**Kick-off: hydraulic boxing dinosaur kit**

We need a tabletop boxing dinosaur, worked by hand through liquid from a twin-grip controller. It is for a toy brand that sells online to families with children of eight and up. Two players each buy one and fight.

**What it must do**
- Punch with either arm separately, the fist moving at least 40 mm forward. The player can change each arm between a straight and a rising punch, and re-aim it by hand.
- Turn and lean the torso at least 15° to each side, and crouch by at least 15 mm.
- Roll on the table, show a hit by tipping its head at least 60°, and keep a score up to six.
- Use no batteries.

**Limits**
- Figure at most 200 mm high, standing up with its fists in guard; controller base at most 170 mm wide.
- At most 300 g for figure and controller, ready to play.
- At most 20 N from a finger to punch, and 15 N from a hand to move the body.
- 20,000 punches an arm without a leak or a broken part.
- Rough play: a 50 N finger pull, or a body control forced from its middle to its end while the figure is held, breaks nothing.
- EN 71.

**Selling and building**
- 50,000 a year. Retail is about €40, so factory cost must stay under €9 packed.
- It travels by parcel post, also in frost. Returns for leaks or breakage would eat the margin.
- The buyer builds it without tools or glue, with no more than 50 N of thumb force at any joint. A lost piece should be replaceable by letter.

**Who makes it**
A contract toy factory with its own toolroom, plastics moulding, rubber pressing, die casting, metal stamping, printing and packing. Its regular suppliers cover springs, turned parts, motors, electronics, hoses, seals and fasteners.

---

**Four circuits and no spare water**

Two punches, a torso movement and a crouch make four independent motions, so I use four closed circuits, each with one master cylinder, one tube and one slave. Plain water fills them. Oil would stain, and a leak near children is a worse problem. The kit ships dry, so frost in the post has nothing to burst, and the buyer fills it.

The punch sets the small bore. A 9 mm piston has 64 mm² of area, so 16 N of finger force gives 2.5 bar. With 12 mm at both ends the same force would need only 1.4 bar, but the barrels would grow from 11.6 to 14.6 mm across. The trigger has 13 mm of travel and the arm uses 11.1 mm. The soft 3.5 × 2 mm PVC tube swells by about 56 mm³ a bar. A full punch in free air needs about 10 N at the slave (spring 8.3, seal 0.5, pivots 1.3), or 1.6 bar, so swelling takes 56 × 1.6 / 64 = 1.4 mm. That leaves 0.5 mm, which an air bubble of about 50 mm³ would use up. Filling therefore has to be easy to do well: the circuit is drawn full in a cup of water before its cylinders are built in.

Each seal is a silicone cap stretched over the piston head. It has two thin lips, 0.8 mm larger than the bore, one for pressure and one for suction. They bend rather than squeeze, and drag about 0.5 N. An O-ring in a moulded, drafted bore would be tight at one end and loose at the other.

**From a finger's pull to a punch**

The arm cylinder rocks behind the shoulder and pushes a lever about the shoulder axis. Its pin sits 9.7 mm from that axis and 11.1 mm of stroke swings the lever 70°. A plain swinging arm would only wave the fist in an arc. I add a guide link from the shoulder bracket to the point of the elbow, which straightens the forearm as the upper arm comes up. The knuckles go from about 32 to 82 mm ahead of the shoulder.

At full reach the trigger has 1.9 mm left to swell the tube, which allows about 2.15 bar. The water's 13.7 N, less 8.3 N of spring, 0.5 N of seal and 1.3 N in the pivots, acts on an 8.2 mm arm: about 30 N mm. A 20 g arm with its weight 40 mm out needs 8 N mm.

For the rising punch, a bolt slides 5.2 mm in the upper arm. Slid up, it locks the upper arm to the lever; slid down, it locks the elbow at 90° and frees the upper arm. A second cylinder for each arm would do the same, but adds two circuits, which the cost aim speaks against.

The return is a close-wound stainless spring of 0.45 N/mm. A rubber band is cheaper but relaxes while the toy lies in a cupboard, and the return has little to spare: 3.3 N at rest against 1.3 N in the pivots and 1 N in both seals.

O-rings brake what the player sets by hand. Two on each shoulder axis hold about 140 N mm, against about 100 N mm at the peak of a 16 N punch.

**One body, two hands**

Turning and leaning could have an axis each, but that takes a fifth circuit and a third hand. One waist axis inclined at 45° gives both. A ball on the waist rod, 11 mm to the side, works a slotted lever on the spine. At 1.5 bar the 12 mm piston gives 17 N, so 17 × 11 × 0.71 = 133 N mm. The upper body, about 0.8 N at no more than 40 mm from the axis, asks for 32.

The right grip tilts 12.5° each way and drives its cylinder from a pin 21.5 mm above the pivot. That moves the piston at least 4.1 mm each way, which is about 22° of turn with 20° of lean. With the pin at 11 mm the torso would turn only about 12°.

For the crouch, thigh and rear link make a four-bar with shin and pelvis, which keeps the pelvis level to within 1°. Two slaves on one circuit would let the easier leg run ahead, so one cylinder turns a cross shaft that is keyed to both rear links. The master is 12 mm and the slave 9 mm, a gain of 1.78 in stroke: the left grip's 4.2 mm becomes 7.5 mm and the body moves 22 mm. With equal bores it would move about 13 mm and miss the target. The slave's 9.5 N on an 11 mm crank gives 105 N mm at the bottom of the squat. About 1.2 N of body on a 35 mm arm needs 42. Weight brings it down again, and O-rings on the grip's pins hold it where the player leaves it.

**Making 162 pieces cheaply**

Without tubes there are 162 pieces of 84 kinds (score slider and punch selector share one O-ring), and 78 kinds are ABS mouldings. At 50,000 kits a year and under €9, only injection moulding works, with related pieces sharing a tool by colour. ABS is tough, holds a press fit and takes colour without paint. Most walls are 1.5 mm with about 1° of draft. Hollow shapes split into halves that draw straight. Side cores are kept for the few pieces that need them: mainly the barrels, for bore and nozzle, and the toes, for their peg holes.

Screws would add cost, a tool and lost hardware. I press 3.08 mm pegs into holes with three crush ribs on a 3.0 mm circle. The ribs, not the whole wall, take the interference, so I expect a thumb to seat a peg with about 35 N. Many pivots are 3.75 mm studs in 4 mm bores, kept on by pressed caps. Tubes, O-rings and springs come from suppliers.

**Tubes and building order**

Each tube goes over a barbed nozzle, and a pressed collar squeezes it there. The arm tubes loop back toward the tail; the other two leave under the pelvis. All four pass a loose comb, then a clamp and a holder on the controller whose 3.2 mm slots pinch them, so a light tug doesn't reach the controller's nozzles; a hard one is still to be tried.

The buyer threads the tubes through the comb, and the left arm's through the tail's eye, fills and closes each circuit, then lays the body cylinders and spine in one pelvis half and closes it with the other. Torso, head, legs and arms follow, then the controller. Pressed caps and covers pull off again, so a single piece can be replaced. A pelvis half is about 38 mm thick, so whether it can go as a letter has to be checked with the post.

**Against the memo**

- Fist travel: met, about 50 mm.
- Rising punch: provided by the bolt. I estimate 35 mm of rise, to be tested.
- Re-aiming: met, 25° each way sideways and 45° up.
- Torso: met with an oiled waist. With 0.7 mm of stroke lost to swelling at 1.5 bar, the shorter side still gives 17°.
- Crouch: met, 22 mm, and still about 18 mm with the tube's swelling at 1.5 bar.
- Rolling: met. At full stand the hips are about 17 mm ahead of the wheels' axles, so the figure leans forward, and toes level with the wheels would drag. A second pair of heel rollers, one just behind each toe and 23 mm ahead of the axles, takes that weight and holds the toes 0.8 mm clear of the table. With about 124 g above the legs and 33 g in them, the weight stands (124 × 12 + 33 × 20) / 157 = 14 mm ahead of the axles. Both fists thrown at once add 2 × 9 × 45 / 157 = 5 mm, so it stays behind the rollers.
- Head: met, 95°. Score: met, seven marks from 0 to 6.
- No batteries: met.
- Height: met, 175 mm at full stand in guard; a knocked-back head or a raised fist reaches higher. Controller base: met, 150 mm over its end clips.
- Mass: about 290 g by estimate, with 271 g of pieces, 11 g of tube and 9 g of water, to be weighed.
- Finger force: met, 16.5 N with the seal. Hand force: not yet shown. It is (17.5 × 21.5 + 240) / 45 = 13.7 N with the hand at the middle of the handle, 45 mm above the pivot, close to the 15 N limit, and the O-rings' 240 N mm must be measured.
- 20,000 punches: to be tested. The spring's end rings are its most stressed point.
- Rough play: to be tested. A 50 N finger pull against a held arm builds 7.9 bar and bends the lever's rod pin with about 22 MPa. A body grip forced from its middle to its stop builds about 8.5 bar, or 96 N on a 12 mm piston. The waist rod's ball pin then sees 27 MPa and the barrel wall about 5. Forced through its whole travel against a held figure, the right grip would double that and could break the ball pin. The memo asks only for half of that travel, so I accept this to keep the rod slim.
- EN 71: to be tested.
- Thumb force: missed where pegs go in together. The chest's four need 4 × 35 = 140 N, against 50 N, so such pieces need lower crush ribs.
- Frost and post: served by shipping dry and in pieces; parcel tests to follow.
- Cost: not costed, which must be done before tools are ordered. Served by one plastic, shared tools, no screws, no motors and assembly by the buyer.

The weakest function is the waist's return. Suction can pull with 10 N at most. The oiled joint should need 3 to 4 N, but perhaps 9 N once the oil has worn off, so the kit includes oil, and the instructions say to renew it as soon as the torso swings back slowly. The pull of a dry joint has to be measured before release; if it nears 10 N, the waist needs a larger bore.

design.py (build123d, millimetres) builds the pieces and their assembly, and ends with product, the parts list, where each made piece names the folder of its shop programs. Its other words: bodies: what moves as one, the first standing still; joins: how the copies of a body hold; joints: a tree, each at 0 in the pose drawn; stops: copies that meet at the end of a range; loops: pins that close a linkage; couples: gears, screws, belts and cables; springs: their two ends; cables: drawn only; order: each copy with the way it comes from, and how far; show: about six seconds of the product at work; yearly: how many are made in a year; spec: the ratings, loads, sizes and flows of such a product; drives: what moves each axis; tools: tool points with their payload. Part 1 of 4:

FILE: design.py
"""Hydraulic boxing dinosaur: the red tyrannosaur and its twin-grip controller.

Four closed water circuits: each trigger throws one punch, the right grip turns and leans the torso, the left grip squats
and stands. A selector on each upper arm makes its punch a straight or an uppercut.
Every rigid piece is an ABS moulding that is pushed together; there is no screw and no glue.
Silicone caps seal the pistons, two springs return the punches, and O-rings brake what is set by hand.
The figure faces -y and its left is +x. Side outlines are (y, z); left-hand pieces are drawn, right-hand ones mirrored.
"""
import math
from functools import cache

from build123d import *


# ---- moulding and fits
WALL = 1.5
DRAFT, SLIGHT = 1, 0.7                    # draft of walls, and of pins, bores and bosses
SHUT = 3                                  # draft where steel shuts on steel
GAP = 0.25                                # running play, on a diameter or end to end
GRIP = 0.08                               # a pressed peg is so much larger than the circle of the ribs in its hole
RIB_HIGH, RIB_WIDE = 0.15, 0.3            # three crush ribs a hole, cut steel-safe: a thumb seats a peg with about 35 N, and the boss sees about 10 MPa
LIGHT_GRIP = 0.02                         # in a plain hole that only locates a piece which others hold
LEAD, MOUTH, LAND = 0.4, 0.3, 2.9         # lead-in of a peg and of a hole, and the parallel length on which they grip
BORE, HOLE, SMALL_HOLE = 4, 3, 2          # pivot bore and the two press holes
STUD, PEG, SMALL_PEG = BORE - GAP, HOLE + GRIP, SMALL_HOLE + GRIP
BOSS, SMALL_BOSS = 5.6, 4.4
KEY_D, KEY_FLATS = 4.5, 3.5               # double-D holes that carry torque
NUT_FLATS, NUT_LONG, NUT_PEG = 8, 6.5, 4
CAP_D, PIN_CAP_D, CAP_LONG, CAP_PEG = 7.6, 6, 3.5, 2.4
LARGE_PIVOT = 5                           # bore of the hips and of the pivots that are set by hand
LARGE_STUD = LARGE_PIVOT - GAP
RING_BORE, RING_CORD, RING_ROOM = 4.5, 1.5, 1.9    # dry O-rings brake those pivots, each with about 70 N mm
RING_SEAT = LARGE_STUD + 2 * 0.8 * RING_CORD       # squeezes them by 20%
SCORE_RING_BORE, SCORE_RING_CORD = 2.5, 1          # and a smaller one the score slider

# ---- hydraulics
SMALL_BORE, LARGE_BORE = 9, 12
BARREL_WALL, BORE_DRAFT = 1.3, 0.5
BARREL_FLOOR = 4                          # from a side nozzle's axis to the bottom of the bore
DEAD_WATER = 0.8                          # left under a piston at the end of its stroke
SEAL_LONG, SEAL_OVERSIZE = 4.5, 0.8       # a cap's lips are so much larger than the bore
LIP_THICK, LIP_LONG, LIP_BACK = 0.6, 1.3, 4.2      # they bend rather than squeeze, and drag about 0.5 N a cap; the rear one ends at LIP_BACK
HEAD_FROM, HEAD_TO = 1.2, 2.7             # the piston head inside the cap
HEAD_D, NECK_D = {SMALL_BORE: 5.2, LARGE_BORE: 8.2}, {SMALL_BORE: 3.6, LARGE_BORE: 6}
PISTON_LONG = 6
ROD_HALF, ROD_HIGH, EYE_D, BASE_EYE_D = 2, 7, 7, 8.2
TUBE_D, NOZZLE_D, BARB_D, NOZZLE_TIP = 3.5, 3.2, 3.4, 1.9   # the nozzle takes soft PVC tube 3.5 x 2, which its cone widens
TUBE_SLOT, TUBE_MOUTH = 3.2, 2.4          # the clips pinch the tube, and it snaps in past the lips of the clamp
WATER_WAY, WATER_WAY_FLARE = 1.1, 0.28
COLLAR_BORE, COLLAR_SEAT, COLLAR_LONG = 4.5, 2.5, 7.5
TRUNNION, TRUNNION_BORE = 8.25, 3.3
TRIGGER_STROKE = 13                       # 11.1 of it move the arm, and the rest fills the tube, which swells by 56 mm3 a bar
SPRING_D, SPRING_WIRE, SPRING_COILS = 6.4, 0.7, 25
SPRING_TENSION = 2.5                      # N, wound into its closed coils
SPRING_FREE = (SPRING_COILS + 1) * SPRING_WIRE

# ---- legs; x from the middle of the leg
LEG_X = 37
KNEE, HIP = (8.5, 44), (42, 63)
ANKLE, SQUAT_AXIS = (25, 26.5), (56, 43.5)
KNEE_D, KNEE_IN, KNEE_OUT = 15, -5.5, 5.5
THIGH_HALF, HIP_OUT = 1.75, 2
SHIN_THICK, LINK_X, LINK_HALF, LINK_HUB = 3.5, -5.15, 1.4, 4.6
WHEEL, WHEEL_D, WHEEL_WIDE = (48, 8.75), 17.5, 6.25
ROLLER, ROLLER_D, ROLLER_WIDE, ROLLER_BORE = (79.5, 3), 6, 2.75, 2.5
TOE_ROLLER, TOE_CLEAR = (24.8, 3), 0.8    # the same roller behind each toe, which it holds so far off the table
TOE_ROLLER_ROOM = [(21.3, -1), (21.3, 4.4), (23.4, 6.5), (26.2, 6.5), (28.3, 4.4), (28.3, -1)]
FOOT_PEGS = [(29, 8), (64, 8.5)]
TOE_X, TOE_LONG, TOE_PEG_Z = 3, 19.5, 5
SHIN_PEGS, SHIN_HALF = (13.5, 22), 4.5    # from the knee
THIGH_COVER_AT, THIGH_COVER_TILT, THIGH_COVER_PEGS, THIGH_COVER_SEAT = (14.5, -3), 9, (3, 13), 2.5
ANKLE_BLOCK = [(TOE_LONG, 1.5), (TOE_LONG, 12), (21.5, 14.5), (26, 14.5), (26.5, 19), (30, 22.5), (35, 22), (38.3, 18), (38.3, 1.5)]
ANKLE_PAD = [(20.3, 0.6), (20.3, 7.5), (37, 7.5), (37, 0.6)]
ANKLE_PANEL = [(30, 8.7), (36, 8.7), (36, 13.5), (32.5, 13.5), (30, 11.5)]
HEEL_BLOCK = [(58.5, 6), (58.5, 15), (63, 15), (67.5, 11), (68.5, 6), (68.5, 2.5), (62, 2.5)]
HEEL_SPUR = [(66, 6), (66, 10.5), (70, 14), (78, 11), (81.8, 4.2), (77.5, 2.5), (75, 6)]
ARCH = [(34.5, 17), (42, 24.5), (55, 24.5), (64, 13.5), (59.5, 13.5), (53.5, 21), (43.5, 21), (37, 13.5)]

# ---- pelvis; from the hip axis
DRUM_D, DRUM_IN, DRUM_OUT = 17, 10.75, 27
RUMP = [(8, -6), (9, -21), (13, -24.5), (28, -23), (34, -17), (30, 1), (26, 6.4), (8, 5.5)]
RUMP_HALF, TAIL_ROOT_HALF, TAIL_HALF = 18, 7, 4
TAIL_ROOT = [(28, -4), (41, -4.5), (54, 1), (54, 9.5), (45, 13.5), (32, 6.5), (28, 1)]
TAIL = [(50, 0), (88, -5), (91, -10.5), (97, -10.5), (99.5, -7), (99.5, -1), (55, 8.5), (50, 9)]
TAIL_EYE, TAIL_HOOK = (94, -5.5), (67, -5)
RIDGE_PEGS, RIDGE_HALF = [(47, 7), (71, 1.2)], 1
PELVIS_PEGS = [(35, 0.5), (83, -1), (30.3, -14.5)]
SHAFT_BORE, CRANK, CRANK_ANGLE = 4.5, 11, 15
STAND_STOP = 28                                        # the crank's turn at which a shelf stops the rod's eye, its piston still guided
SQUAT_TRUNNION, SQUAT_DEPTH, SQUAT_WATER = (22, -44), 15.5, 4.7
PRONG_LONG, PRONG_HALF, PRONG_TAPER = 4, 2, 5          # two prongs carry the squat bore on between the crank and its cap
SQUAT_GUIDE = 11.5                                     # from the piston's face, so far the rod's edges run in that bore
CHEEK_X, CHEEK_THICK, CHEEK_PEGS = 6.1, 3.8, [(13.5, -12), (18.5, -8.5)]
STRUT, STRUT_D = (9.5, -42), 4
WAIST_NOZZLE_Z, WAIST_DEPTH, FLANGE_D = -22.5, 21, 17
COLLAR_PEGS = (-3.5, 3.5)
COLLAR_SHUT = 4                                        # the lean of the core's ends, where they shut on the cavity above and below the waist collar
WAIST, WAIST_TILT, WAIST_SWING = (11, 11), 45, 32      # the inclined waist axis
JOURNAL_BORE, BEARING_TOP, BEARING_SEAM, BEARING_END = 9, -1.25, -14.75, -16.5   # along that axis
BEARING_FLOOR, BAYONET_D, BAYONET_HALF, BAYONET_REACH, BAYONET_LONG = 2, 5, 1.5, 4.1, 2.5   # the spine goes in turned by 90 degrees
JOURNAL_END_D, JOURNAL_FLOAT = 8.2, 0.5                # the spine bears at the top of its journal and on its neck, and its shoulders stand clear
FOOTSTEP_D, FOOTSTEP_LONG, FOOTSTEP_PLAY = 2, 0.6, 0.1 # its tip takes the torso's weight and the rod's pull, on a rib of the pelvis
BEARING_PEGS = (-4.7, 3.8)
WAIST_ROD_HALF, WAIST_ROD_DEEP, WAIST_GUIDE_TOP = 4.5, 2.2, 7.2    # half the rod's width and depth
REAR_GUIDE = (WAIST_ROD_DEEP + 0.2, 7, 4, WAIST_GUIDE_TOP)         # a rib of each pelvis half closes the rod's guide from behind
WAIST_CRANK, WAIST_BALL, WAIST_SLOT = 11, 6, 6.2       # the spine's slotted lever, and the rod's ball in it
WAIST_LEVER_HALF, WAIST_LEVER_RIM = 1.75, 3.4

# ---- torso and head; from the middle of the shoulder line
SHOULDERS = (40, 111)
TORSO_HALF, TORSO_TOP, TORSO_BOTTOM, BACK_DEEP = 17.5, 10, -19, 14
TORSO_PEGS = [(12.5, 4.5), (14.2, -8)]     # (x, z)
SPINE_PEGS = (-3.5, -13.5)
SPINE_WALL, SPINE_WEB = 1.8, 1.2          # round its pockets, and half the web between them
SPINE_FILLET, JOURNAL_FILLET = 1, 0.6     # in the corners of those pockets, and of the narrow ones in its journal
TENON_HALF, TENON_HIGH, TENON_LONG = 4.5, 3.6, 4.5     # between those pegs; it carries the waist's torque into the back
NECK_PIVOT, NECK_POST, NECK_FORK, NECK_HALF, HEAD_TIP = (26.5, 6), 2.1, 3.75, 7, 95
HEAD_Z, SKULL_WALL, SKULL_PEG = 27, 2.2, (7.5, 3)
CREST_PEGS, CREST_HALF, CREST_WEB = [(-20, 7.5), (2.5, 12.5)], 3.5, 1.2
EYE = [(-11.3, 9.4), (-3.3, 12), (-3.3, 8), (-6, 7.4)]
SKULL_ROWS = [  # y, half width, bottom, top, sweep, lean
    (-29.2, 6.6, 0.4, 11.6, 0.04, -0.05), (-25, 9.4, 0.4, 13.2, 0.03, 0), (-19.5, 10.2, 0.7, 14.2, 0, 0), (-13, 11.4, 1, 15.4, 0, 0), (-7, 13.2, 0.8, 18.4, 0, 0),
    (0, 15, -0.6, 20, 0, 0), (8, 15.6, -0.4, 19.8, 0, -0.08), (16, 15.2, 0.4, 16.5, -0.08, -0.24)]
UPPER_TEETH = [(-24, 4.2), (-19.3, 3.8), (-14.4, 3.2), (-9.5, 2.6)]   # y, length
FANG = (2.6, -28)
JAW_AT, JAW_TILT, JAW_PEGS, JAW_TANG = (2.25, 23.3), 10.5, (2.8, 7), 5
JAW_RIM = [(3.6, -33), (7.6, -30.6), (9.8, -25), (12, -13), (14.5, 0)]
LOWER_TEETH = [(2.7, -31.1, 5), (8.3, -23.4, 4.4), (9.3, -18.4, 4), (10.2, -13.6, 3.6), (11.1, -8.8, 3.2), (12, -4.2, 2.8)]

# ---- arms; from the shoulder, x outward
SHOULDER_X, TOE_IN, AIM, RAISE, SWING = 23, 15, 25, 45, 70
KNUCKLE_D, KNUCKLE_LOW, KNUCKLE_TOP = 10, -4.25, 7
SHOULDER_BORE, SHOULDER_STEP = 6.5, 1.8        # the thick foot of the upright stud
AIM_KEY_HALF, AIM_KEY_HIGH = 1.5, 2.2          # the cross key that ends the aim
LUG_IN, LUG_OUT, LUG_HALF = 5.1, 8, 2.6        # the two lugs that end the raise
SWING_STOP_D = 4                               # the post that ends the punch
BRACKET_X, BRACKET_THICK, BRACKET_WEB, SLEEVE_BORE = 5.25, 2, 10.5, 7.5
LEVER_HUB_X, LEVER_X, LEVER_OUT, LEVER_HUB_OUT = 10.75, 17.25, 19.5, 21.5    # a long hub, for the spring pulls outboard of the rod
ARM_PIVOT, ELBOW, GUIDE_PIN, ROD_PIN = (-12.5, 0.5), (-14.5, -27.5), (6.5, -18.5), (8, -5.5)
ARM_TRUNNION, CYLINDER_X, ARM_FLOOR, ARM_MOUTH = (24, -1), 13.5, -16, 5.5
CARRIER_PEGS, CARRIER_OUT = [(5.5, -8.7), (5.5, 8.7)], 22
SPRING_STUD, SPRING_X, HOOK_ROOM = -9.5, 25.3, 1.5
UPPER_ARM_IN, UPPER_ARM_OUT, UPPER_ARM_WIDE = 8, 12.25, 8.4
SELECTOR_LONG, SELECTOR_WIDE, SELECTOR_THROW = 11.6, 3.8, 5.2    # slid up it locks the upper arm to the lever, slid down the elbow
SELECTOR_SLOT, SELECTOR_SUNK, SELECTOR_OUT, SELECTOR_RING_X = 4, 2.1, 14.9, 9.55
FORK_R, FORK_FLOOR, FORK_ANGLE = 8, 5.4, 38    # the forks of lever and forearm that take it
ELBOW_BENT, ELBOW_OPEN = 90, 162               # the elbow's angle in an uppercut, and at its stop short of dead centre
FLEX_LUG = 36                                  # the angle of the lug that ends the upper arm's turn on the lever
FOREARM_X, FOREARM_LEAN, ELBOW_POINT, ELBOW_OUT = 18, 15, (-8, -8.5), 21.5
GUIDE_THICK = 2.5
ARMOUR_PEGS, WRIST = (8, 18), (-4.5, 28)
WRIST_TWIST = {1: 60, -1: -10}
WRIST_LONG, WRIST_HEAD = 4.2, 5.9
GLOVE_PEGS = [(-5.5, 14), (5.5, 14)]
FINGER_CREASES = (-5.5, -0.5, 4.5)

# ---- controller; from the middle of its base
CONTROLLER = (4, 265)
BASE_HALF, TRAY_HALF, BASE_DEEP, TRAY_SEAM, TRAY_FLOOR, TRAY_RIM = 71.5, 16.5, 28.5, 3.5, 2, 6.4
TRAY_PEGS, CLIP_PEGS, FITTING_PEG = (-41, 41), (-4.2, 4.2), (11, 5)
TRAY_KEY_WIDE, TRAY_KEY_HIGH, TRAY_KEY_LONG = 5.5, 3, 3.5
GRIP_PIVOT, GRIP_BORE, GRIP_IN, GRIP_FOOT, GRIP_SOLE = (58, 10), 6.5, -9.5, 14.25, -4.3
GRIP_PIN = {1: 11, -1: 21.5}              # the base cylinders' levers: squat on the left, waist on the right
GRIP_RIB, GRIP_RIB_HIGH = 4.2, 7.6        # the rib that carries that pin
GRIP_RING_BORE, GRIP_RING_BOSS = 6, 10.9  # two O-rings on each grip's pins hold 240 N mm; the figure's weight pushes back with 75
GRIP_WALL = 2.1
GRIP_TILT, GRIP_HEEL = 12.5, 7            # each way, until the inner or the outer edge of the sole meets the tray
GRIP_OUTWARD = {1: 10, -1: GRIP_TILT}     # the squat ends while the elbows still clear the knees
BASE_TRUNNION, BASE_DEPTH, BASE_ROD, BASE_TRUNNION_HALF = (19, 14), 27.5, 27, 10.5
COVER_HALF, COVER_TOP, COVER_PEGS, HOLDER_PEGS = 25, 17.5, (-10, 10), (-8, -2)
TRIGGER_TRUNNION, TRIGGER_ANGLE, TRIGGER_DEPTH = (-5, 74.4), 170, 21
NOSE_RIB, NOSE_END = 42.5, 52             # along the trigger's axis
BARREL_TAIL, SADDLE, RETAINER_AT, RETAINER_PEGS = -3, 22.25, 24.5, (-8.6, 8.6)
STRIP_PEGS, GUIDE_PEGS = [(-19, 34), (-18.4, 48)], [(47.2, -8.2), (47.2, 8.2)]
HANDLE = [(-14, 2), (-15.8, 13.5), (-20, 20), (-24, 41), (-21, 52), (-21, 72), (6, 72), (6, 54), (12, 42), (14, 2)]
GRIP_HEAD = [(-43, 69), (-31, 64), (-8, 65), (9, 69), (6, 83), (-9, 85.3), (-22, 91), (-37, 93), (-41, 90)]
GRIP_RIM = [(5.2, 48), (8.8, 48), (5.9, 54), (5.9, 68.8), (8.8, 69.2), (5.9, 82.8), (2.3, 83.3), (3.2, 73), (2.2, 69), (2.2, 53.4)]
TUBE_LANES, CLAMP_Z = (-7.5, -2.5, 2.5, 7.5), 15.5
RAIL_Y, RAIL_HALF, RAIL_THICK, SCORE_TRAVEL = 39, 40, 2.2, 27
COMB_AT, COMB_DROOP = (0, 186, 47), -4


# ---------------------------------------------------------------- geometry
def turn(p, angle):
    c, s = math.cos(math.radians(angle)), math.sin(math.radians(angle))
    return (p[0] * c - p[1] * s, p[0] * s + p[1] * c)


def along(origin, angle, *p):
    """The point p of a frame that stands at origin and is turned by angle."""
    u, v = turn(p, angle)
    return (origin[0] + u, origin[1] + v)


def less(a, b):
    return (a[0] - b[0], a[1] - b[1])


def bearing(a, b):
    return math.degrees(math.atan2(b[1] - a[1], b[0] - a[0]))


def symmetric(half):
    return [*half, *((-u, v) for u, v in reversed(half))]


THIGH, THIGH_ANGLE = math.dist(KNEE, HIP), bearing(KNEE, HIP)
LINK, LINK_ANGLE = math.dist(ANKLE, SQUAT_AXIS), bearing(ANKLE, SQUAT_AXIS)
SHIN_ANGLE = bearing(ANKLE, KNEE)
SHAFT = less(SQUAT_AXIS, HIP)
CRANK_PIN = along(SHAFT, CRANK_ANGLE, CRANK, 0)
SQUAT_ANGLE = bearing(SQUAT_TRUNNION, CRANK_PIN)
SQUAT_ROD = math.dist(SQUAT_TRUNNION, CRANK_PIN) - BARREL_FLOOR - SQUAT_WATER
SPINE_FOOT = less(along(HIP, 0, *WAIST), SHOULDERS)
WAIST_PIN_Z = WAIST[1] + WAIST[0] / math.tan(math.radians(WAIST_TILT))
WAIST_LIFT = WAIST_CRANK * math.tan(math.radians(WAIST_SWING / 2)) / math.sin(math.radians(WAIST_TILT))
WAIST_PISTON_Z = WAIST_NOZZLE_Z + BARREL_FLOOR + DEAD_WATER + WAIST_LIFT
WAIST_MOUTH_Z = WAIST_NOZZLE_Z + BARREL_FLOOR + WAIST_DEPTH
ARM_ANGLE = bearing(ARM_TRUNNION, ROD_PIN)
ARM_ROD = math.dist(ARM_TRUNNION, ROD_PIN) - ARM_FLOOR - DEAD_WATER
GUIDE_OUT = FOREARM_X + GUIDE_THICK + 2 * GAP
GUIDE_END = along(ELBOW, FOREARM_LEAN, *ELBOW_POINT)
SPRING_END = along(ARM_TRUNNION, ARM_ANGLE, SPRING_STUD, 0)
SPRING_LONG = math.dist(ROD_PIN, SPRING_END) - PIN_CAP_D - 0.1
UPPER_ARM, UPPER_ARM_ANGLE = math.dist(ARM_PIVOT, ELBOW), bearing(ARM_PIVOT, ELBOW)
ELBOW_FOLDED = FOREARM_LEAN - 90 - UPPER_ARM_ANGLE
SELECTOR_TOP = (UPPER_ARM - SELECTOR_LONG - SELECTOR_THROW) / 2
SWING_STOP = along(turn(ROD_PIN, -SWING), 215, (EYE_D + SWING_STOP_D) / 2 + 0.05, 0)
TRIGGER_PISTON = BARREL_FLOOR + DEAD_WATER + TRIGGER_STROKE
RETAINER_X = SMALL_BORE / 2 + BARREL_WALL + 0.05
GRIP_STOPS = [along(GRIP_PIVOT, GRIP_TILT, GRIP_IN, GRIP_SOLE), along(GRIP_PIVOT, -GRIP_TILT, GRIP_HEEL, GRIP_SOLE + 0.15)]


def on_waist(origin, a, n):
    """a along the waist axis, n across it toward the back."""
    return along(origin, WAIST_TILT, n, a)


def on_cylinder(s, n):
    return along(ARM_TRUNNION, ARM_ANGLE, s, n)


def on_trigger(s, n):
    return along(TRIGGER_TRUNNION, TRIGGER_ANGLE, s, n)


def on_upper_arm(s, n):
    """s from the lever toward the elbow, n toward the back."""
    return along(ARM_PIVOT, UPPER_ARM_ANGLE, s, n)


def arm_stroke(swing):
    return math.dist(ARM_TRUNNION, turn(ROD_PIN, -swing)) - math.dist(ARM_TRUNNION, ROD_PIN)


def uppercut_flex(swing):
    """With the elbow locked, the guide link turns the upper arm so far forward on the lever."""
    pivot, point = turn(ARM_PIVOT, -swing), along(ELBOW, FOREARM_LEAN + ELBOW_BENT - ELBOW_FOLDED, *ELBOW_POINT)
    bent, span, link = math.dist(ARM_PIVOT, point), math.dist(pivot, GUIDE_PIN), math.dist(GUIDE_END, GUIDE_PIN)
    return bearing(ARM_PIVOT, point) - swing - bearing(pivot, GUIDE_PIN) + math.degrees(math.acos((bent ** 2 + span ** 2 - link ** 2) / (2 * bent * span)))


PUNCH_STROKE = arm_stroke(SWING)
FLEX = (math.floor(uppercut_flex(SWING)), math.ceil(uppercut_flex(0)))


# ---------------------------------------------------------------- sketches
def outline(points, r=0):
    with BuildSketch() as sketch:
        Polygon(*points, align=None)
        if r:
            fillet(sketch.vertices(), r)
    return sketch.face()


def oblong(u0, u1, v0, v1, r=0):
    return outline([(u0, v0), (u1, v0), (u1, v1), (u0, v1)], r)


def disc(centre, d):
    with BuildSketch() as sketch:
        with Locations(centre):
            Circle(d / 2)
    return sketch.face()


def bar(a, b, d):
    with BuildSketch() as sketch:
        with Locations(((a[0] + b[0]) / 2, (a[1] + b[1]) / 2)):
            SlotCenterToCenter(math.dist(a, b), d, rotation=bearing(a, b))
    return sketch.face()


def hexagon(flats):
    with BuildSketch() as sketch:
        RegularPolygon(flats / 2, 6, major_radius=False)
    return sketch.face()


def double_d(centre, d, flats, angle=0):
    with BuildSketch() as sketch:
        with Locations(centre):
            Circle(d / 2)
            Rectangle(2 * d, flats, rotation=angle, mode=Mode.INTERSECT)
    return sketch.face()


def sector(r0, r1, start, end, centre=(0, 0)):
    with BuildSketch() as sketch:
        with BuildLine():
            inner, outer = CenterArc(centre, r0, start, end - start), CenterArc(centre, r1, start, end - start)
            Line(inner @ 0, outer @ 0)
            Line(inner @ 1, outer @ 1)
        make_face()
    return sketch.face()


def inset(points, by):
    """The corners of an outline whose sides have moved inward."""
    way = math.copysign(1, sum(a[0] * b[1] - a[1] * b[0] for a, b in zip(points, points[1:] + points[:1])))
    moved = []
    for before, p, after in zip(points[-1:] + points[:-1], points, points[1:] + points[:1]):
        m, n = turn((0, way), bearing(before, p)), turn((0, way), bearing(p, after))
        k = by / (1 + m[0] * n[0] + m[1] * n[1])
        moved.append((p[0] + k * (m[0] + n[0]), p[1] + k * (m[1] + n[1])))
    return moved


# ---------------------------------------------------------------- solids; a sketch across x is (y, z), across y (x, z), across z (x, y)
def spot(axis, p, at):
    return Vector({"x": (at, *p), "y": (p[0], at, p[1]), "z": (*p, at)}[axis])


def way(axis, start, end):
    return spot(axis, (0, 0), math.copysign(1, end - start))


def level(axis, points, at):
    return [spot(axis, p, at) for p in points]


def drawn(face, step, angle):
    solid = Solid.extrude(face, step)
    if not angle:
        return solid
    sides = [f for f in solid.faces() if abs(f.normal_at().dot(step.normalized())) < 0.5]
    return solid.draft(sides, Plane(face.center(), z_dir=step), angle)


def prism(axis, sketch, start, end, draft=DRAFT, bevel=0):
    """An extrusion that narrows from start to end by its draft, with a bevel round its end."""
    sketch = outline(sketch) if isinstance(sketch, list) else sketch
    plane = {"x": Plane.YZ.offset(start), "y": Plane.XZ.offset(-start), "z": Plane.XY.offset(start)}[axis]
    out = way(axis, start, end)
    solid = drawn(sketch.moved(plane.location), out * (abs(end - start) - bevel), draft)
    if bevel:
        top = max(solid.faces(), key=lambda f: f.center().dot(out))
        solid = solid.fuse(drawn(top, out * bevel, 45)).solid()
    return solid


def core_out(axis, points, mouth, floor, r):
    """A drafted pocket whose inside corners are all rounded."""
    tool, out = prism(axis, points, mouth, floor), way(axis, floor, mouth)
    rim = max(tool.faces(), key=lambda f: f.center().dot(out)).edges()
    return tool.fillet(r, [edge for edge in tool.edges() if edge not in rim])


def twin(axis, sketch, half, at=0, draft=DRAFT, bevel=0):
    """An extrusion to both sides of a parting plane."""
    return [prism(axis, sketch, at, at + side * half, draft, bevel) for side in (1, -1)]


def turned(origin, direction, rows):
    """A solid of revolution through rows of (distance along it, diameter)."""
    profile = [(0, 0, rows[0][0]), *((d / 2, 0, s) for s, d in rows), (0, 0, rows[-1][0])]
    return Solid.revolve(Face(Wire.make_polygon(profile)), 360, Axis.Z).moved(Plane(origin, z_dir=direction).location)


def spindle(axis, p, rows):
    return turned(spot(axis, p, 0), spot(axis, (0, 0), 1), rows)


def flare(long):
    """What a pin or a bore gains in diameter over its length."""
    return 2 * abs(long) * math.tan(math.radians(SLIGHT))


def peg_rows(root, tip, d, land=LAND):
    """Parallel where it grips, then a tapering nose."""
    on, nose = math.copysign(1, tip - root), abs(tip - root) - LEAD - land
    if nose < 0.3:
        return [(root, d), (tip - on * LEAD, d), (tip, d - 2 * LEAD)]
    return [(root, d), (root + on * land, d), (tip - on * LEAD, d - 3 * flare(nose)), (tip, d - 2 * LEAD - flare(nose))]


def peg(axis, p, root, tip, d=PEG, land=LAND, sunk=0):
    buried = [(root - math.copysign(sunk, tip - root), d)] if sunk else []
    return spindle(axis, p, buried + peg_rows(root, tip, d, land)[bool(sunk):])


def pin(axis, p, root, tip, d=STUD):
    """A pivot pin, d at its root."""
    small = d - flare(tip - root)
    return spindle(axis, p, [(root, d), (tip - math.copysign(LEAD, tip - root), small), (tip, small - 2 * LEAD)])


def stud(axis, p, root, shoulder, long=NUT_PEG, d=STUD, drafted=True):
    """A pivot stud, d at its shoulder, that ends in the peg for its cap."""
    return spindle(axis, p, [(root, d + drafted * flare(shoulder - root)), (shoulder, d), *peg_rows(shoulder, shoulder + math.copysign(long, shoulder - root), PEG)])


def post(axis, p, tip, root, d=SMALL_BOSS):
    """A boss that widens from its tip toward the wall."""
    return prism(axis, disc(p, d), tip, root, -SLIGHT)


def faceted(sections):
    """A solid of plane facets through sections of as many corners each."""
    loops = [sections[0], sections[-1]]
    for a, b in zip(sections, sections[1:]):
        for p, q, r, s in zip(a, a[1:] + a[:1], b[1:] + b[:1], b):
            p, q, r, s = map(Vector, (p, q, r, s))
            flat = abs((q - p).cross(s - p).normalized().dot(r - p)) < 1e-7
            loops += [[p, q, r, s]] if flat else [[p, q, r], [p, r, s]] if (p - r).length < (q - s).length else [[p, q, s], [q, r, s]]
    solid = Solid(Shell([Face(Wire.make_polygon(loop)) for loop in loops]))
    return solid.fix()


def flowing(sections, ruled=False):
    return Solid.make_loft([Wire.make_polygon(s) for s in sections], ruled)


# ---------------------------------------------------------------- features
CORED = []   # the hollows of the piece last built, each with the way in which its steel draws out


def hollow(tool, out, keep=()):
    """Takes a hollow out of the piece, but for the bosses and ribs in keep."""
    CORED.append((tool, Vector(out)))
    add(tool.cut(*keep) if keep else tool, mode=Mode.SUBTRACT)


def pocket(axis, sketch, mouth, floor, draft=DRAFT, bevel=0, keep=()):
    hollow(prism(axis, sketch, mouth, floor, draft, bevel), way(axis, floor, mouth), keep)


def socket(axis, points, mouth, floor, d=SMALL_HOLE):
    """Holes for pressed pegs: a lead-in, and a drafted wall that clears the peg but for three crush ribs."""
    on, wide = math.copysign(1, floor - mouth), d + 2 * RIB_HIGH
    rib = [(d / 2 + out, side * (RIB_WIDE / 2 + out)) for side, out in ((1, 0), (1, MOUTH), (-1, MOUTH), (-1, 0))]
    tools = [spindle(axis, p, [(mouth, wide), (floor, wide - flare(floor - mouth))])
             .cut(*[prism(axis, [along(p, a, *corner) for corner in rib], mouth, floor, 0) for a in (90, 210, 330)])
             .fuse(spindle(axis, p, [(mouth, d + 2 * MOUTH), (mouth + on * 2 * MOUTH, d - 2 * MOUTH)])).solid() for p in points]
    CORED.extend((tool, way(axis, floor, mouth)) for tool in tools)
    add(tools, mode=Mode.SUBTRACT)


def plain_hole(axis, p, mouth, floor, d=BORE):
    """A drafted hole, d at its mouth."""
    hollow(spindle(axis, p, [(mouth, d), (floor, d - flare(floor - mouth))]), way(axis, floor, mouth))


def pivot_bore(axis, p, wide_end, narrow_end, d=BORE):
    """A drafted bore, d at its narrow end."""
    plain_hole(axis, p, wide_end, narrow_end, d + flare(wide_end - narrow_end))


def through(axis, points, start, end, d=BORE):
    add([spindle(axis, p, [(start, d), (end, d)]) for p in points], mode=Mode.SUBTRACT)


def recess(*tools):
    """Panel lines, dimples and other shallow cuts."""
    add(list(tools), mode=Mode.SUBTRACT)


def other_hand(part):
    with BuildPart() as p:
        add(part)
        mirror(about=Plane.YZ, mode=Mode.REPLACE)
    return p.part


# ---------------------------------------------------------------- caps
def make_nut_cap():
    with BuildPart() as p:
        add([prism("z", hexagon(NUT_FLATS), 0, NUT_PEG, bevel=0.2), prism("z", disc((0, 0), NUT_FLATS - 0.6), NUT_PEG, NUT_LONG, bevel=0.6)])
        socket("z", [(0, 0)], 0, NUT_PEG + 0.2, HOLE)
        recess(prism("z", hexagon(3.4), NUT_LONG, NUT_LONG - 1.3))
    return p.part


def make_pin_cap():
    with BuildPart() as p:
        add(prism("z", disc((0, 0), PIN_CAP_D), 0, CAP_LONG, bevel=0.9))
        socket("z", [(0, 0)], 0, CAP_PEG + 0.1, HOLE)
    return p.part


def make_ring_cap():
    with BuildPart() as p:
        add(prism("z", disc((0, 0), CAP_D), 0, CAP_LONG, bevel=0.5))
        socket("z", [(0, 0)], 0, CAP_LONG, HOLE)
    return p.part


def o_ring(bore, cord):
    with BuildPart() as p:
        Torus((bore + cord) / 2, cord / 2)
    return p.part


def make_friction_ring():
    return o_ring(RING_BORE, RING_CORD)


def make_grip_ring():
    return o_ring(GRIP_RING_BORE, RING_CORD)


def make_score_ring():
    return o_ring(SCORE_RING_BORE, SCORE_RING_CORD)


# ---------------------------------------------------------------- cylinders; each lies along +y from its trunnions, each rod from its piston's face
def outside(bore):
    return bore + 2 * BARREL_WALL


def nozzle(direction, shoulder):
    """The seat for a tube collar and the barbed nozzle beyond it."""
    seat, tip = shoulder + COLLAR_SEAT, shoulder + COLLAR_LONG - 0.5
    return turned((0, 0, 0), direction, [(shoulder - 0.01, COLLAR_BORE + GRIP), (seat - 0.3, COLLAR_BORE + GRIP), (seat, COLLAR_BORE - 0.6), (seat, NOZZLE_D), (tip - 2.4, NOZZLE_D), (tip - 2.4, BARB_D), (tip - 1.3, NOZZLE_D), (tip, NOZZLE_TIP)])


def nozzle_shoulder(bore):
    return outside(bore) / 2 + 0.3


def cylinder_bore(bore, floor, mouth):
    flare = (mouth - floor) * math.tan(math.radians(BORE_DRAFT))
    hollow(spindle("y", (0, 0), [(floor, bore - flare), (mouth - 0.5, bore + flare), (mouth, bore + flare + SEAL_OVERSIZE)]), (0, 1, 0))


def trunnions(bore, half):
    shoulder = outside(bore) / 2 + 0.1
    return twin("x", disc((0, 0), 5), shoulder) + [peg("x", (0, 0), side * shoulder, side * half) for side in (1, -1)]


def side_nozzle_barrel(bore, depth, trunnion=0, flange=0, prongs=0):
    d, mouth, end = outside(bore), BARREL_FLOOR + depth, BARREL_FLOOR - 1.8
    rim = [(mouth - WALL, d), (mouth - WALL, flange), (mouth, flange)] if flange else [(mouth + prongs, d)]
    with BuildPart() as p:
        add(spindle("y", (0, 0), [(BARREL_TAIL, 5), (BARREL_TAIL + 0.6, 6.4), (end - 0.2, 6.4), (end, d - 1.2), (end + 0.7, d), *rim]))
        add(turned((0, 0, 0), (0, 0, 1), [(0, 5.4), (nozzle_shoulder(bore), 5.4)]))
        add(nozzle((0, 0, 1), nozzle_shoulder(bore)))
        if trunnion:
            add(trunnions(bore, trunnion))
        else:
            add([prism("x", oblong(end + 1, mouth - short, -1.2, 1.2), side * (d / 2 - 1), side * (d / 2 + 0.8), SHUT) for side, short in ((1, 9), (-1, 6))])   # the front rib keys it in the collar
            add(prism("z", oblong(-1.2, 1.2, end + 1, mouth - 9), 1 - d / 2, -d / 2 - 0.8, 0))
        cylinder_bore(bore, BARREL_FLOOR, mouth + prongs)
        if prongs:
            beyond = spindle("y", (0, 0), [(mouth - 0.5, bore), (mouth, bore + SEAL_OVERSIZE + 0.2), (mouth, d + 2), (mouth + prongs + 1, d + 3)])
            hollow(beyond - prism("y", oblong(-PRONG_HALF, PRONG_HALF, -d, d), mouth - 0.5, mouth + prongs + 1, PRONG_TAPER), (0, 1, 0))
        hollow(spindle("y", (0, 0), [(-1.2, 2.6), (BARREL_FLOOR, 2.8)]), (0, 1, 0))
        hollow(spindle("z", (0, 0), [(0, WATER_WAY), (nozzle_shoulder(bore) + COLLAR_LONG, WATER_WAY + WATER_WAY_FLARE)]), (0, 0, 1))
    return p.part


def make_trigger_barrel():
    return side_nozzle_barrel(SMALL_BORE, TRIGGER_DEPTH, -GRIP_IN)


def make_squat_barrel():
    return side_nozzle_barrel(SMALL_BORE, SQUAT_DEPTH, TRUNNION, prongs=PRONG_LONG)


def make_base_barrel():
    return side_nozzle_barrel(LARGE_BORE, BASE_DEPTH, BASE_TRUNNION_HALF)


def make_waist_barrel():
    return side_nozzle_barrel(LARGE_BORE, WAIST_DEPTH, flange=FLANGE_D)


ARM_NOZZLE = 23.5   # the collar's shoulder, behind the trunnions


def make_arm_barrel():
    d, end, waist = outside(SMALL_BORE), ARM_FLOOR - 1.8, WATER_WAY + WATER_WAY_FLARE / 2
    with BuildPart() as p:
        add(spindle("y", (0, 0), [(-ARM_NOZZLE, 5.4), (end - 0.2, 5.4), (end, d - 1.2), (end + 0.7, d), (ARM_MOUTH, d)]))
        add(nozzle((0, -1, 0), ARM_NOZZLE))
        add(trunnions(SMALL_BORE, TRUNNION))
        cylinder_bore(SMALL_BORE, ARM_FLOOR, ARM_MOUTH)
        hollow(spindle("y", (0, 0), [(-ARM_NOZZLE, waist), (ARM_FLOOR, 2.6)]), (0, 1, 0))
        hollow(spindle("y", (0, 0), [(-ARM_NOZZLE - COLLAR_LONG, WATER_WAY + WATER_WAY_FLARE), (-ARM_NOZZLE, waist)]), (0, -1, 0))
    return p.part


def make_tube_collar():
    """Slid along the tube and pressed on the nozzle's seat, it squeezes the tube's wall on the barb by 15%."""
    with BuildPart() as p:
        add(prism("z", hexagon(7), 0, COLLAR_LONG, bevel=0.6))
        socket("z", [(0, 0)], 0, COLLAR_SEAT + 0.2, COLLAR_BORE)
        plain_hole("z", (0, 0), 0, COLLAR_LONG, TUBE_D + 0.9)
    return p.part


def make_barrel_cap():
    """Closes a base barrel, guides its rod and keeps the piston in."""
    d = outside(LARGE_BORE)
    with BuildPart() as p:
        add(prism("y", disc((0, 0), d + 2 * WALL + 0.4), -3, WALL, bevel=0.5))
        socket("y", [(0, 0)], -3, 0, d - GRIP)
        pocket("z", oblong(-2.2, 2.2, -1.9, -0.3), d / 2 + 2, d / 2 + 0.9, 0)
        recess(prism("y", oblong(-ROD_HALF - GAP, ROD_HALF + GAP, -BASE_EYE_D / 2 - GAP, BASE_EYE_D / 2 + GAP), 0, WALL, 0))
    return p.part


def piston_head(bore, end):
    head = HEAD_D[bore]
    return spindle("y", (0, 0), [(HEAD_FROM, head - 0.6), (HEAD_FROM + 0.3, head), (HEAD_TO, head), (HEAD_TO, NECK_D[bore]), (end, NECK_D[bore])])


def piston_cap(bore):
    """The seal, a double cup: pressure opens its front lip against the bore, and suction its rear one."""
    tip, waist, core = bore + SEAL_OVERSIZE, bore - 0.8, bore - 2.6

    def groove(face, on):
        """The room between a lip and the core."""
        rows = [(face, core), (face + on * LIP_LONG, core + 0.1), (face + on * LIP_LONG, waist - 2 * LIP_THICK + 0.1), (face, tip - 2 * LIP_THICK)]
        return Solid.revolve(Face(Wire.make_polygon([(d / 2, y, 0) for y, d in rows])), 360, Axis.Y)

    with BuildPart() as p:
        add(spindle("y", (0, 0), [(0, tip), (LIP_LONG + 0.2, waist), (LIP_BACK - LIP_LONG - 0.2, waist), (LIP_BACK, tip), (LIP_BACK, core), (SEAL_LONG, core)]))
        hollow(groove(0, 1), (0, -1, 0))
        hollow(groove(LIP_BACK, -1), (0, 1, 0))
        hollow(piston_head(bore, SEAL_LONG), (0, 1, 0))
    return p.part


def make_small_piston_cap():
    return piston_cap(SMALL_BORE)


def make_large_piston_cap():
    return piston_cap(LARGE_BORE)


def land(y, d, long=WALL):
    """A round land on a rod; its faces are coned for draft."""
    return spindle("y", (0, 0), [(y, 3), (y + 0.15, d), (y + long - 0.15, d), (y + long, 3)])


def piston(bore):
    """The head that the cap is stretched over, and the land behind it."""
    return [piston_head(bore, SEAL_LONG + 0.5), land(SEAL_LONG, bore - GAP)]


def eyed_rod(bore, long, high, lands=(), eye=EYE_D, hole=BORE):
    with BuildPart() as p:
        add(twin("x", oblong(PISTON_LONG - 0.5, long, -high / 2, high / 2), ROD_HALF - 0.4, draft=0))
        add(twin("x", disc((long, 0), eye), ROD_HALF, draft=0))
        add(piston(bore) + [land(y, d) for y, d in lands])
        through("x", [(long, 0)], -ROD_HALF, ROD_HALF, hole)
    return p.part


def make_arm_rod():
    return eyed_rod(SMALL_BORE, ARM_ROD, 5, [(7.8, SMALL_BORE - GAP), (ARM_MOUTH - ARM_FLOOR - DEAD_WATER - 0.1, outside(SMALL_BORE) - 1)])


def make_squat_rod():
    """It is pinned at one end and its barrel at the other: its edges run in the bore and the prongs, and keep the two in line."""
    high, half, d = 5, ROD_HALF - 0.4, SMALL_BORE - GAP
    edges = spindle("y", (0, 0), [(SEAL_LONG + 0.3, d - 0.6), (SEAL_LONG + 0.6, d), (SQUAT_GUIDE, d), (SQUAT_GUIDE + 2, high)])
    with BuildPart() as p:
        add(eyed_rod(SMALL_BORE, SQUAT_ROD, high))
        add(edges & prism("x", oblong(0, SQUAT_ROD, -d, d), -half, half, 0))
    return p.part


def make_base_rod():
    return eyed_rod(LARGE_BORE, BASE_ROD, BASE_EYE_D - 0.2, eye=BASE_EYE_D, hole=LARGE_PIVOT)


def make_waist_rod():
    """Its ball works the spine's slotted lever."""
    top, half, root = WAIST_PIN_Z - WAIST_PISTON_Z, WAIST_ROD_HALF, WAIST_BALL + 0.2
    with BuildPart() as p:
        add(twin("z", [(-half, PISTON_LONG - 0.5), (half, PISTON_LONG - 0.5), (half, top - 6), (0.5, top + 2), (-half, top + 2)], WAIST_ROD_DEEP, draft=0))
        add(piston(LARGE_BORE) + [land(7.8, LARGE_BORE - GAP)])
        add(spindle("x", (top, 0), [(0, root - 2), (-1, root), (-half - 0.5, root), (2.6 - WAIST_CRANK, WAIST_BALL - 1.2), (-WAIST_CRANK, WAIST_BALL - 1.2)]))
        with Locations((-WAIST_CRANK, top, 0)):
            Sphere(WAIST_BALL / 2, rotation=(0, 90, 0))
    return p.part


def make_trigger_rod():
    stop, end = NOSE_RIB - TRIGGER_PISTON, NOSE_END + TRIGGER_STROKE - TRIGGER_PISTON
    with BuildPart() as p:
        add(twin("x", oblong(PISTON_LONG - 0.5, end, -ROD_HIGH / 2, ROD_HIGH / 2), ROD_HALF, draft=0))
        add(piston(SMALL_BORE) + [land(stop - WALL, 11), peg("y", (0, 0), end, end + 4.5)])
        for side in (1, -1):
            recess(*[prism("x", oblong(y, y + 3.8, z - 0.9, z + 0.9), side * ROD_HALF, side * 0.7, 0) for y in (end - 4.8 * k for k in range(1, 5)) for z in (-1.5, 1.5)])
    return p.part


def make_button():
    with BuildPart() as p:
        add(prism("y", oblong(-4.8, 4.8, -9.5, 9.5, 2), 0, 7.5, bevel=1))
        for side in (1, -1):
            pocket("y", oblong(-3.3, 3.3, side * 3, side * 8, 1), 0, 5.2)
            recess(prism("y", oblong(-2, 2, side * 6.2, side * 7.4), 7.5, 6.9))
        recess(spindle("x", (47, 0), [(-6, 80), (6, 80)]))
        socket("y", [(0, 0)], 0, 5.2, HOLE)
    return p.part


def make_spring():
    with BuildPart() as p:
        with BuildSketch():
            Circle(SPRING_D / 2)
            Circle(SPRING_D / 2 - SPRING_WIRE, mode=Mode.SUBTRACT)
        extrude(amount=SPRING_LONG)
    return p.part


# ---------------------------------------------------------------- legs
def wheel_guard(root, face):
    """The half disc over a wheel, with its link-shaped relief."""
    out = math.copysign(0.7, face - root)
    y, z = WHEEL
    add([prism("x", [(y - 11.5, z + 3.4), (y - 11, z - 3), (y - 7.6, z - 3), (y - 4.5, z - 6.3), (y + 2, z - 6.8), (y + 7.5, z - 4.5), (y + 8, z + 2.8)], root, face),
         prism("x", disc((y + 8, z), 8.4), root, face + out, bevel=0.5), prism("x", disc(WHEEL, 6), root, face + 1.5 * out)])
    add([prism("x", bar((y - 6.5, z + 0.6), (y + 2, z + 0.6), 2.6), face - out, face + out, 0), prism("x", disc((y - 6.5, z + 0.6), 4.4), face - out, face + 1.5 * out)])
    recess(prism("x", disc((y - 6.5, z + 0.6), 2), face + 1.5 * out, face + out / 4), prism("x", disc((y + 8, z), 4.4), face + out, face + out / 3))


@cache
def make_left_foot_frame():
    """Foot, shin and the inner half of the knee in one."""
    relief = -THIGH_HALF - GAP
    with BuildPart() as p:
        add([prism("x", ANKLE_BLOCK, 0, -SHIN_THICK, bevel=0.6), prism("x", ANKLE_PAD, 0, -4.4, bevel=0.6), prism("x", ARCH, 0, -3.2, bevel=0.6)])
        add([prism("x", HEEL_BLOCK, 0, -3.6, bevel=0.6), prism("x", HEEL_SPUR, 0, -2.2), prism("x", disc(ROLLER, 5.4), 0, -2.6)])
        add([prism("x", bar(KNEE, ANKLE, 2 * SHIN_HALF), 0, -SHIN_THICK), prism("x", bar(ANKLE, (30, 18), 7), 0, -SHIN_THICK + 0.3)])
        add([prism("x", bar(KNEE, along(KNEE, SHIN_ANGLE, -10, 0), 7.6), 0, -4.4), prism("x", disc(KNEE, KNEE_D), 0, KNEE_IN, bevel=0.9)])
        wheel_guard(0, -3.3)
        recess(spindle("x", KNEE, [(KNEE_IN, KNEE_D - 3.4), (KNEE_IN + 1.2, 6), (KNEE_IN + 1.3, 2), (KNEE_IN + 2.6, 1.8)]),
               prism("x", ANKLE_PANEL, -SHIN_THICK, -SHIN_THICK + 0.4))
        pocket("x", disc(KNEE, 23), 0, relief, SHUT)
        pocket("x", [(38.6, 14.6), (38.6, 17), (43, 22.2), (54, 22.2), (58.2, 17), (58.2, 14.6)], 0, -0.8)
        plain_hole("x", WHEEL, 0, -2.2, BORE + 0.05)
        through("x", [ROLLER], 0, -3, ROLLER_BORE)
        plain_hole("x", TOE_ROLLER, 0, -2.7, ROLLER_BORE + 0.05)
        add([stud("x", KNEE, relief, KNEE_OUT + GAP), stud("x", ANKLE, -2.5, LINK_X - LINK_HALF - GAP, CAP_LONG), *[peg("x", at, 0, 4) for at in FOOT_PEGS]])
        add(peg("y", (0, TOE_PEG_Z), TOE_LONG, TOE_LONG - 5, sunk=2))
        add([turned((0, *along(KNEE, SHIN_ANGLE, -s, 0)), (0, *turn((0, 1), SHIN_ANGLE)), peg_rows(SHIN_HALF - 1.5, SHIN_HALF + 3.4, SMALL_PEG, LAND + 1.5)) for s in SHIN_PEGS])
    return p.part


def make_right_foot_frame():
    return other_hand(make_left_foot_frame())


@cache
def make_left_foot_cheek():
    with BuildPart() as p:
        add([prism("x", ANKLE_BLOCK, 0, 7.5, bevel=1), prism("x", ANKLE_PAD, 0, 8.8, bevel=0.8), prism("x", HEEL_BLOCK, 0, 6, bevel=0.8)])
        add([prism("x", HEEL_SPUR, 0, 4.5), prism("x", disc(ROLLER, 5.4), 0, 5.6, bevel=0.4)])
        wheel_guard(0, 8.6)
        recess(prism("x", ANKLE_PANEL, 7.5, 7.1), prism("x", disc(FOOT_PEGS[1], 5), 6, 5.6))
        pocket("x", disc(WHEEL, WHEEL_D + 1.4), 0, WHEEL_WIDE + 2 * GAP, SHUT)
        pocket("x", disc(ROLLER, ROLLER_D + 1.2), 0, ROLLER_WIDE + 2 * GAP, SHUT)
        pocket("x", TOE_ROLLER_ROOM, 0, ROLLER_WIDE + 2 * GAP, SHUT)
        pocket("x", inset(ANKLE_BLOCK, WALL), 0, 5.6, bevel=0.5, keep=[post("x", FOOT_PEGS[0], 0, 8, BOSS), prism("x", inset(TOE_ROLLER_ROOM, 0.9), 0, 8, -SLIGHT)])
        pocket("x", [(69.5, 7.5), (69.5, 11), (70.8, 12), (76, 10), (74.5, 7.5)], 0, 3)
        pocket("x", oblong(TOE_LONG - 1, TOE_LONG + 2.5, TOE_PEG_Z - 2, TOE_PEG_Z + 2), 0, 2, SHUT)   # clears the root of the toe's peg
        socket("x", FOOT_PEGS, 0, 4.4, HOLE)
        plain_hole("x", WHEEL, WHEEL_WIDE, 8.6, BORE + 0.05)
        through("x", [ROLLER], 0, 6, ROLLER_BORE)
        plain_hole("x", TOE_ROLLER, ROLLER_WIDE, 5.9, ROLLER_BORE + 0.05)
    return p.part


def make_right_foot_cheek():
    return other_hand(make_left_foot_cheek())


def make_toe():
    """Three claws, hollow from below; of the two holes in its back each foot uses the inner one."""
    def section(y, half, top, lean):
        return [(x, y + lean * z, z) for x, z in symmetric([(half, TOE_CLEAR), (half - 0.03 * top, top - 0.7), (half - 0.03 * top - 0.8, top)])]

    back = TOE_LONG - LAND
    with BuildPart() as p:
        add(faceted([section(TOE_LONG, 10.4, 10.6, -0.015), section(10, 10.2, 10.4, 0), section(-0.5, 9.4, 2.2, 0.1)]))
        add(faceted([section(TOE_LONG - 0.05, 4.6, 13.6, -0.015), section(9.5, 4.4, 13, 0), section(4.5, 4, 9.2, 0), section(-3, 3.4, 2.6, 0.1)]))
        hollow(faceted([section(back, 8.9, 9, -0.015), section(10.5, 8.7, 8.9, 0), section(2.4, 8, 2.5, 0.1)]), (0, 0, -1))
        hollow(faceted([section(back - 0.05, 3, 12, -0.015), section(10, 2.8, 11.4, 0), section(5.5, 2.5, 8, 0), section(0, 2, 3, 0.1)]), (0, 0, -1))
        socket("y", [(side * TOE_X, TOE_PEG_Z) for side in (1, -1)], TOE_LONG, back - 0.2, HOLE)
    return p.part


def make_wheel():
    half = WHEEL_WIDE / 2
    with BuildPart() as p:
        add(twin("x", disc((0, 0), WHEEL_D), half, bevel=0.4))
        for side in (1, -1):
            spokes = [prism("x", bar(turn((-9, 0), a), turn((9, 0), a), 1.2), side * half, 0, 0) for a in (0, 60, 120)]
            pocket("x", disc((0, 0), WHEEL_D - 2 * WALL - 0.4), side * half, side * WALL / 2, keep=[*spokes, post("x", (0, 0), side * half, 0)])
            add(peg("x", (0, 0), side * half, side * (half + 1.9), STUD))
    return p.part


def make_heel_roller():
    with BuildPart() as p:
        add(twin("x", disc((0, 0), ROLLER_D), ROLLER_WIDE / 2, bevel=0.3))
        add([peg("x", (0, 0), side * ROLLER_WIDE / 2, side * (ROLLER_WIDE / 2 + 2.4), ROLLER_BORE - GAP) for side in (1, -1)])
    return p.part

def make_shin_cover():
    """From the knee: y runs up the shin, z out of its front."""
    def plan(z, half, tip, low, high):
        return level("z", symmetric([(half, low), (half, -9), (tip, high)]), z)

    pegs = [(0, -s) for s in SHIN_PEGS]
    with BuildPart() as p:
        add(faceted([plan(-4, 7.6, 5.4, -28.6, 2.2), plan(6.5, 7.3, 5.1, -28.3, 1.9), plan(10.2, 3.8, 1.6, -27, 1)]))
        hollow(faceted([plan(-4, 6.2, 3.4, -31, 4), plan(5.9, 5.9, 3.1, -30.4, 3.4), plan(8.6, 3.2, 0.4, -30, 3)]), (0, 0, -1), keep=[post("z", at, SHIN_HALF, 10) for at in pegs])
        hollow(prism("x", [(-10.5, -4), (-8.3, 3), (-3.6, 7.5), (3, 8.5), (4, -4)], -9, 9, 0), (0, 0, -1))
        hollow(prism("x", [(-19, -4), (-20.3, 2.6), (-22.5, 4.2), (-25.5, 4.2), (-27, 3), (-30, 3), (-31, -4)], -9, 9, 0), (0, 0, -1))
        socket("z", pegs, SHIN_HALF, 8.6)
    return p.part


@cache
def make_left_thigh():
    """From the knee along +y to the hip."""
    hip, hub_in = (THIGH, 0), DRUM_OUT - LEG_X + GAP
    seat = [along(THIGH_COVER_AT, THIGH_COVER_TILT, *at) for at in ((19, THIGH_COVER_SEAT), (0.4, THIGH_COVER_SEAT), (-0.6, 5.4), (-6, 5))]
    with BuildPart() as p:
        add(twin("x", [(0, -5), (10, -5.8), (14, -7.2), (28, -8.4), (34, -14.8), (44.5, -16.6), (47, -12), (THIGH + 2.5, 0), (THIGH, 2.5), *seat, (0, 3)], THIGH_HALF, draft=0))
        add(spindle("x", (0, 0), [(-THIGH_HALF, KNEE_D), (0, KNEE_D), (1.2, KNEE_D - 0.1), (1.5, KNEE_D - 0.7), (3, KNEE_D - 0.8), (3.3, KNEE_D - 1.4), (KNEE_OUT - 0.6, KNEE_D - 1.5), (KNEE_OUT, KNEE_D - 2.7)]))
        add(spindle("x", hip, [(hub_in, 8.2), (-6.4, 8.4), (-6.2, 8.9), (-4.2, 9), (-4, 9.5), (-THIGH_HALF, 9.6), (0, 9.6), (HIP_OUT, 9.5)]))
        recess(*[prism("x", [(30.5, -6.5), (35, -12.4), (43, -13.8), (44.5, -11.8), (42.5, -6.5)], side * THIGH_HALF, side * 1.2, 0) for side in (1, -1)])
        pocket("x", disc((0, 0), KNEE_D - 4.6), KNEE_OUT, 0.5, keep=[post("x", (0, 0), KNEE_OUT, 0, 6.6), *[prism("x", bar(turn((-7, 0), a), turn((7, 0), a), 1), KNEE_OUT - 0.8, 0, -SLIGHT) for a in (0, 60, 120)]])
        pivot_bore("x", (0, 0), -THIGH_HALF, KNEE_OUT)
        pivot_bore("x", hip, hub_in, HIP_OUT, LARGE_PIVOT)
        add([turned((0, *along(THIGH_COVER_AT, THIGH_COVER_TILT, y, 0)), (0, *turn((0, 1), THIGH_COVER_TILT)), peg_rows(THIGH_COVER_SEAT, THIGH_COVER_SEAT + 3.1, SMALL_PEG)) for y in THIGH_COVER_PEGS])
    return p.part


def make_right_thigh():
    return other_hand(make_left_thigh())


def make_thigh_cover():
    def section(y, half, top, lean=0.0):
        points = symmetric([(half, 0), (half - 0.3, top * 0.55), (half - 2, top - 0.5), (0.8, top)])
        return [(x, y + lean * z, z) for x, z in points]

    pegs = [(0, y) for y in THIGH_COVER_PEGS]
    with BuildPart() as p:
        add(faceted([section(-5.4, 7, 7, 0.05), section(1, 7.6, 8), section(5, 7.6, 7.8), section(14, 6.8, 7), section(19, 6, 6, -0.1)]))
        add(faceted([level("y", symmetric([(half, 0), (half - 0.25, top), (half - 1.2, top + 0.3)]), y) for y, half, top in ((5.5, 7.7, 0.5), (9, 7.7, 3.4), (14, 7.25, 3.6), (18.4, 6.55, 3))]))
        hollow(faceted([section(-7, 5.3, 5.3, 0.06), section(1, 6.1, 6.5), section(5, 6.1, 6.3), section(14, 5.3, 5.5), section(21, 4.2, 4.1, -0.1)]), (0, 0, -1), keep=[post("z", at, THIGH_COVER_SEAT, 8) for at in pegs])
        hollow(prism("x", [(-7.5, 0), (-3.5, 0), (-7, 4)], -9, 9, 0), (0, 0, -1))
        socket("z", pegs, THIGH_COVER_SEAT, THIGH_COVER_SEAT + 3.2)
    return p.part


def make_rear_link():
    """From the ankle pin along +y to its key on the squat shaft."""
    top = (LINK, 0)
    with BuildPart() as p:
        add(twin("x", oblong(0, LINK, -2, 2), LINK_HALF, draft=0) + twin("x", disc((0, 0), 7), LINK_HALF, draft=0) + twin("x", disc(top, 8), LINK_HUB))
        recess(*[prism("x", bar((y, 0), (y + 6.5, 0), 1.6), side * LINK_HALF, side * 0.9, 0) for y in (5.5, 14.5, 23.5) for side in (1, -1)])
        through("x", [(0, 0)], -LINK_HUB, LINK_HUB)
        recess(*twin("x", double_d(top, KEY_D, KEY_FLATS, CRANK_ANGLE - LINK_ANGLE), LINK_HUB, draft=-SLIGHT))
    return p.part
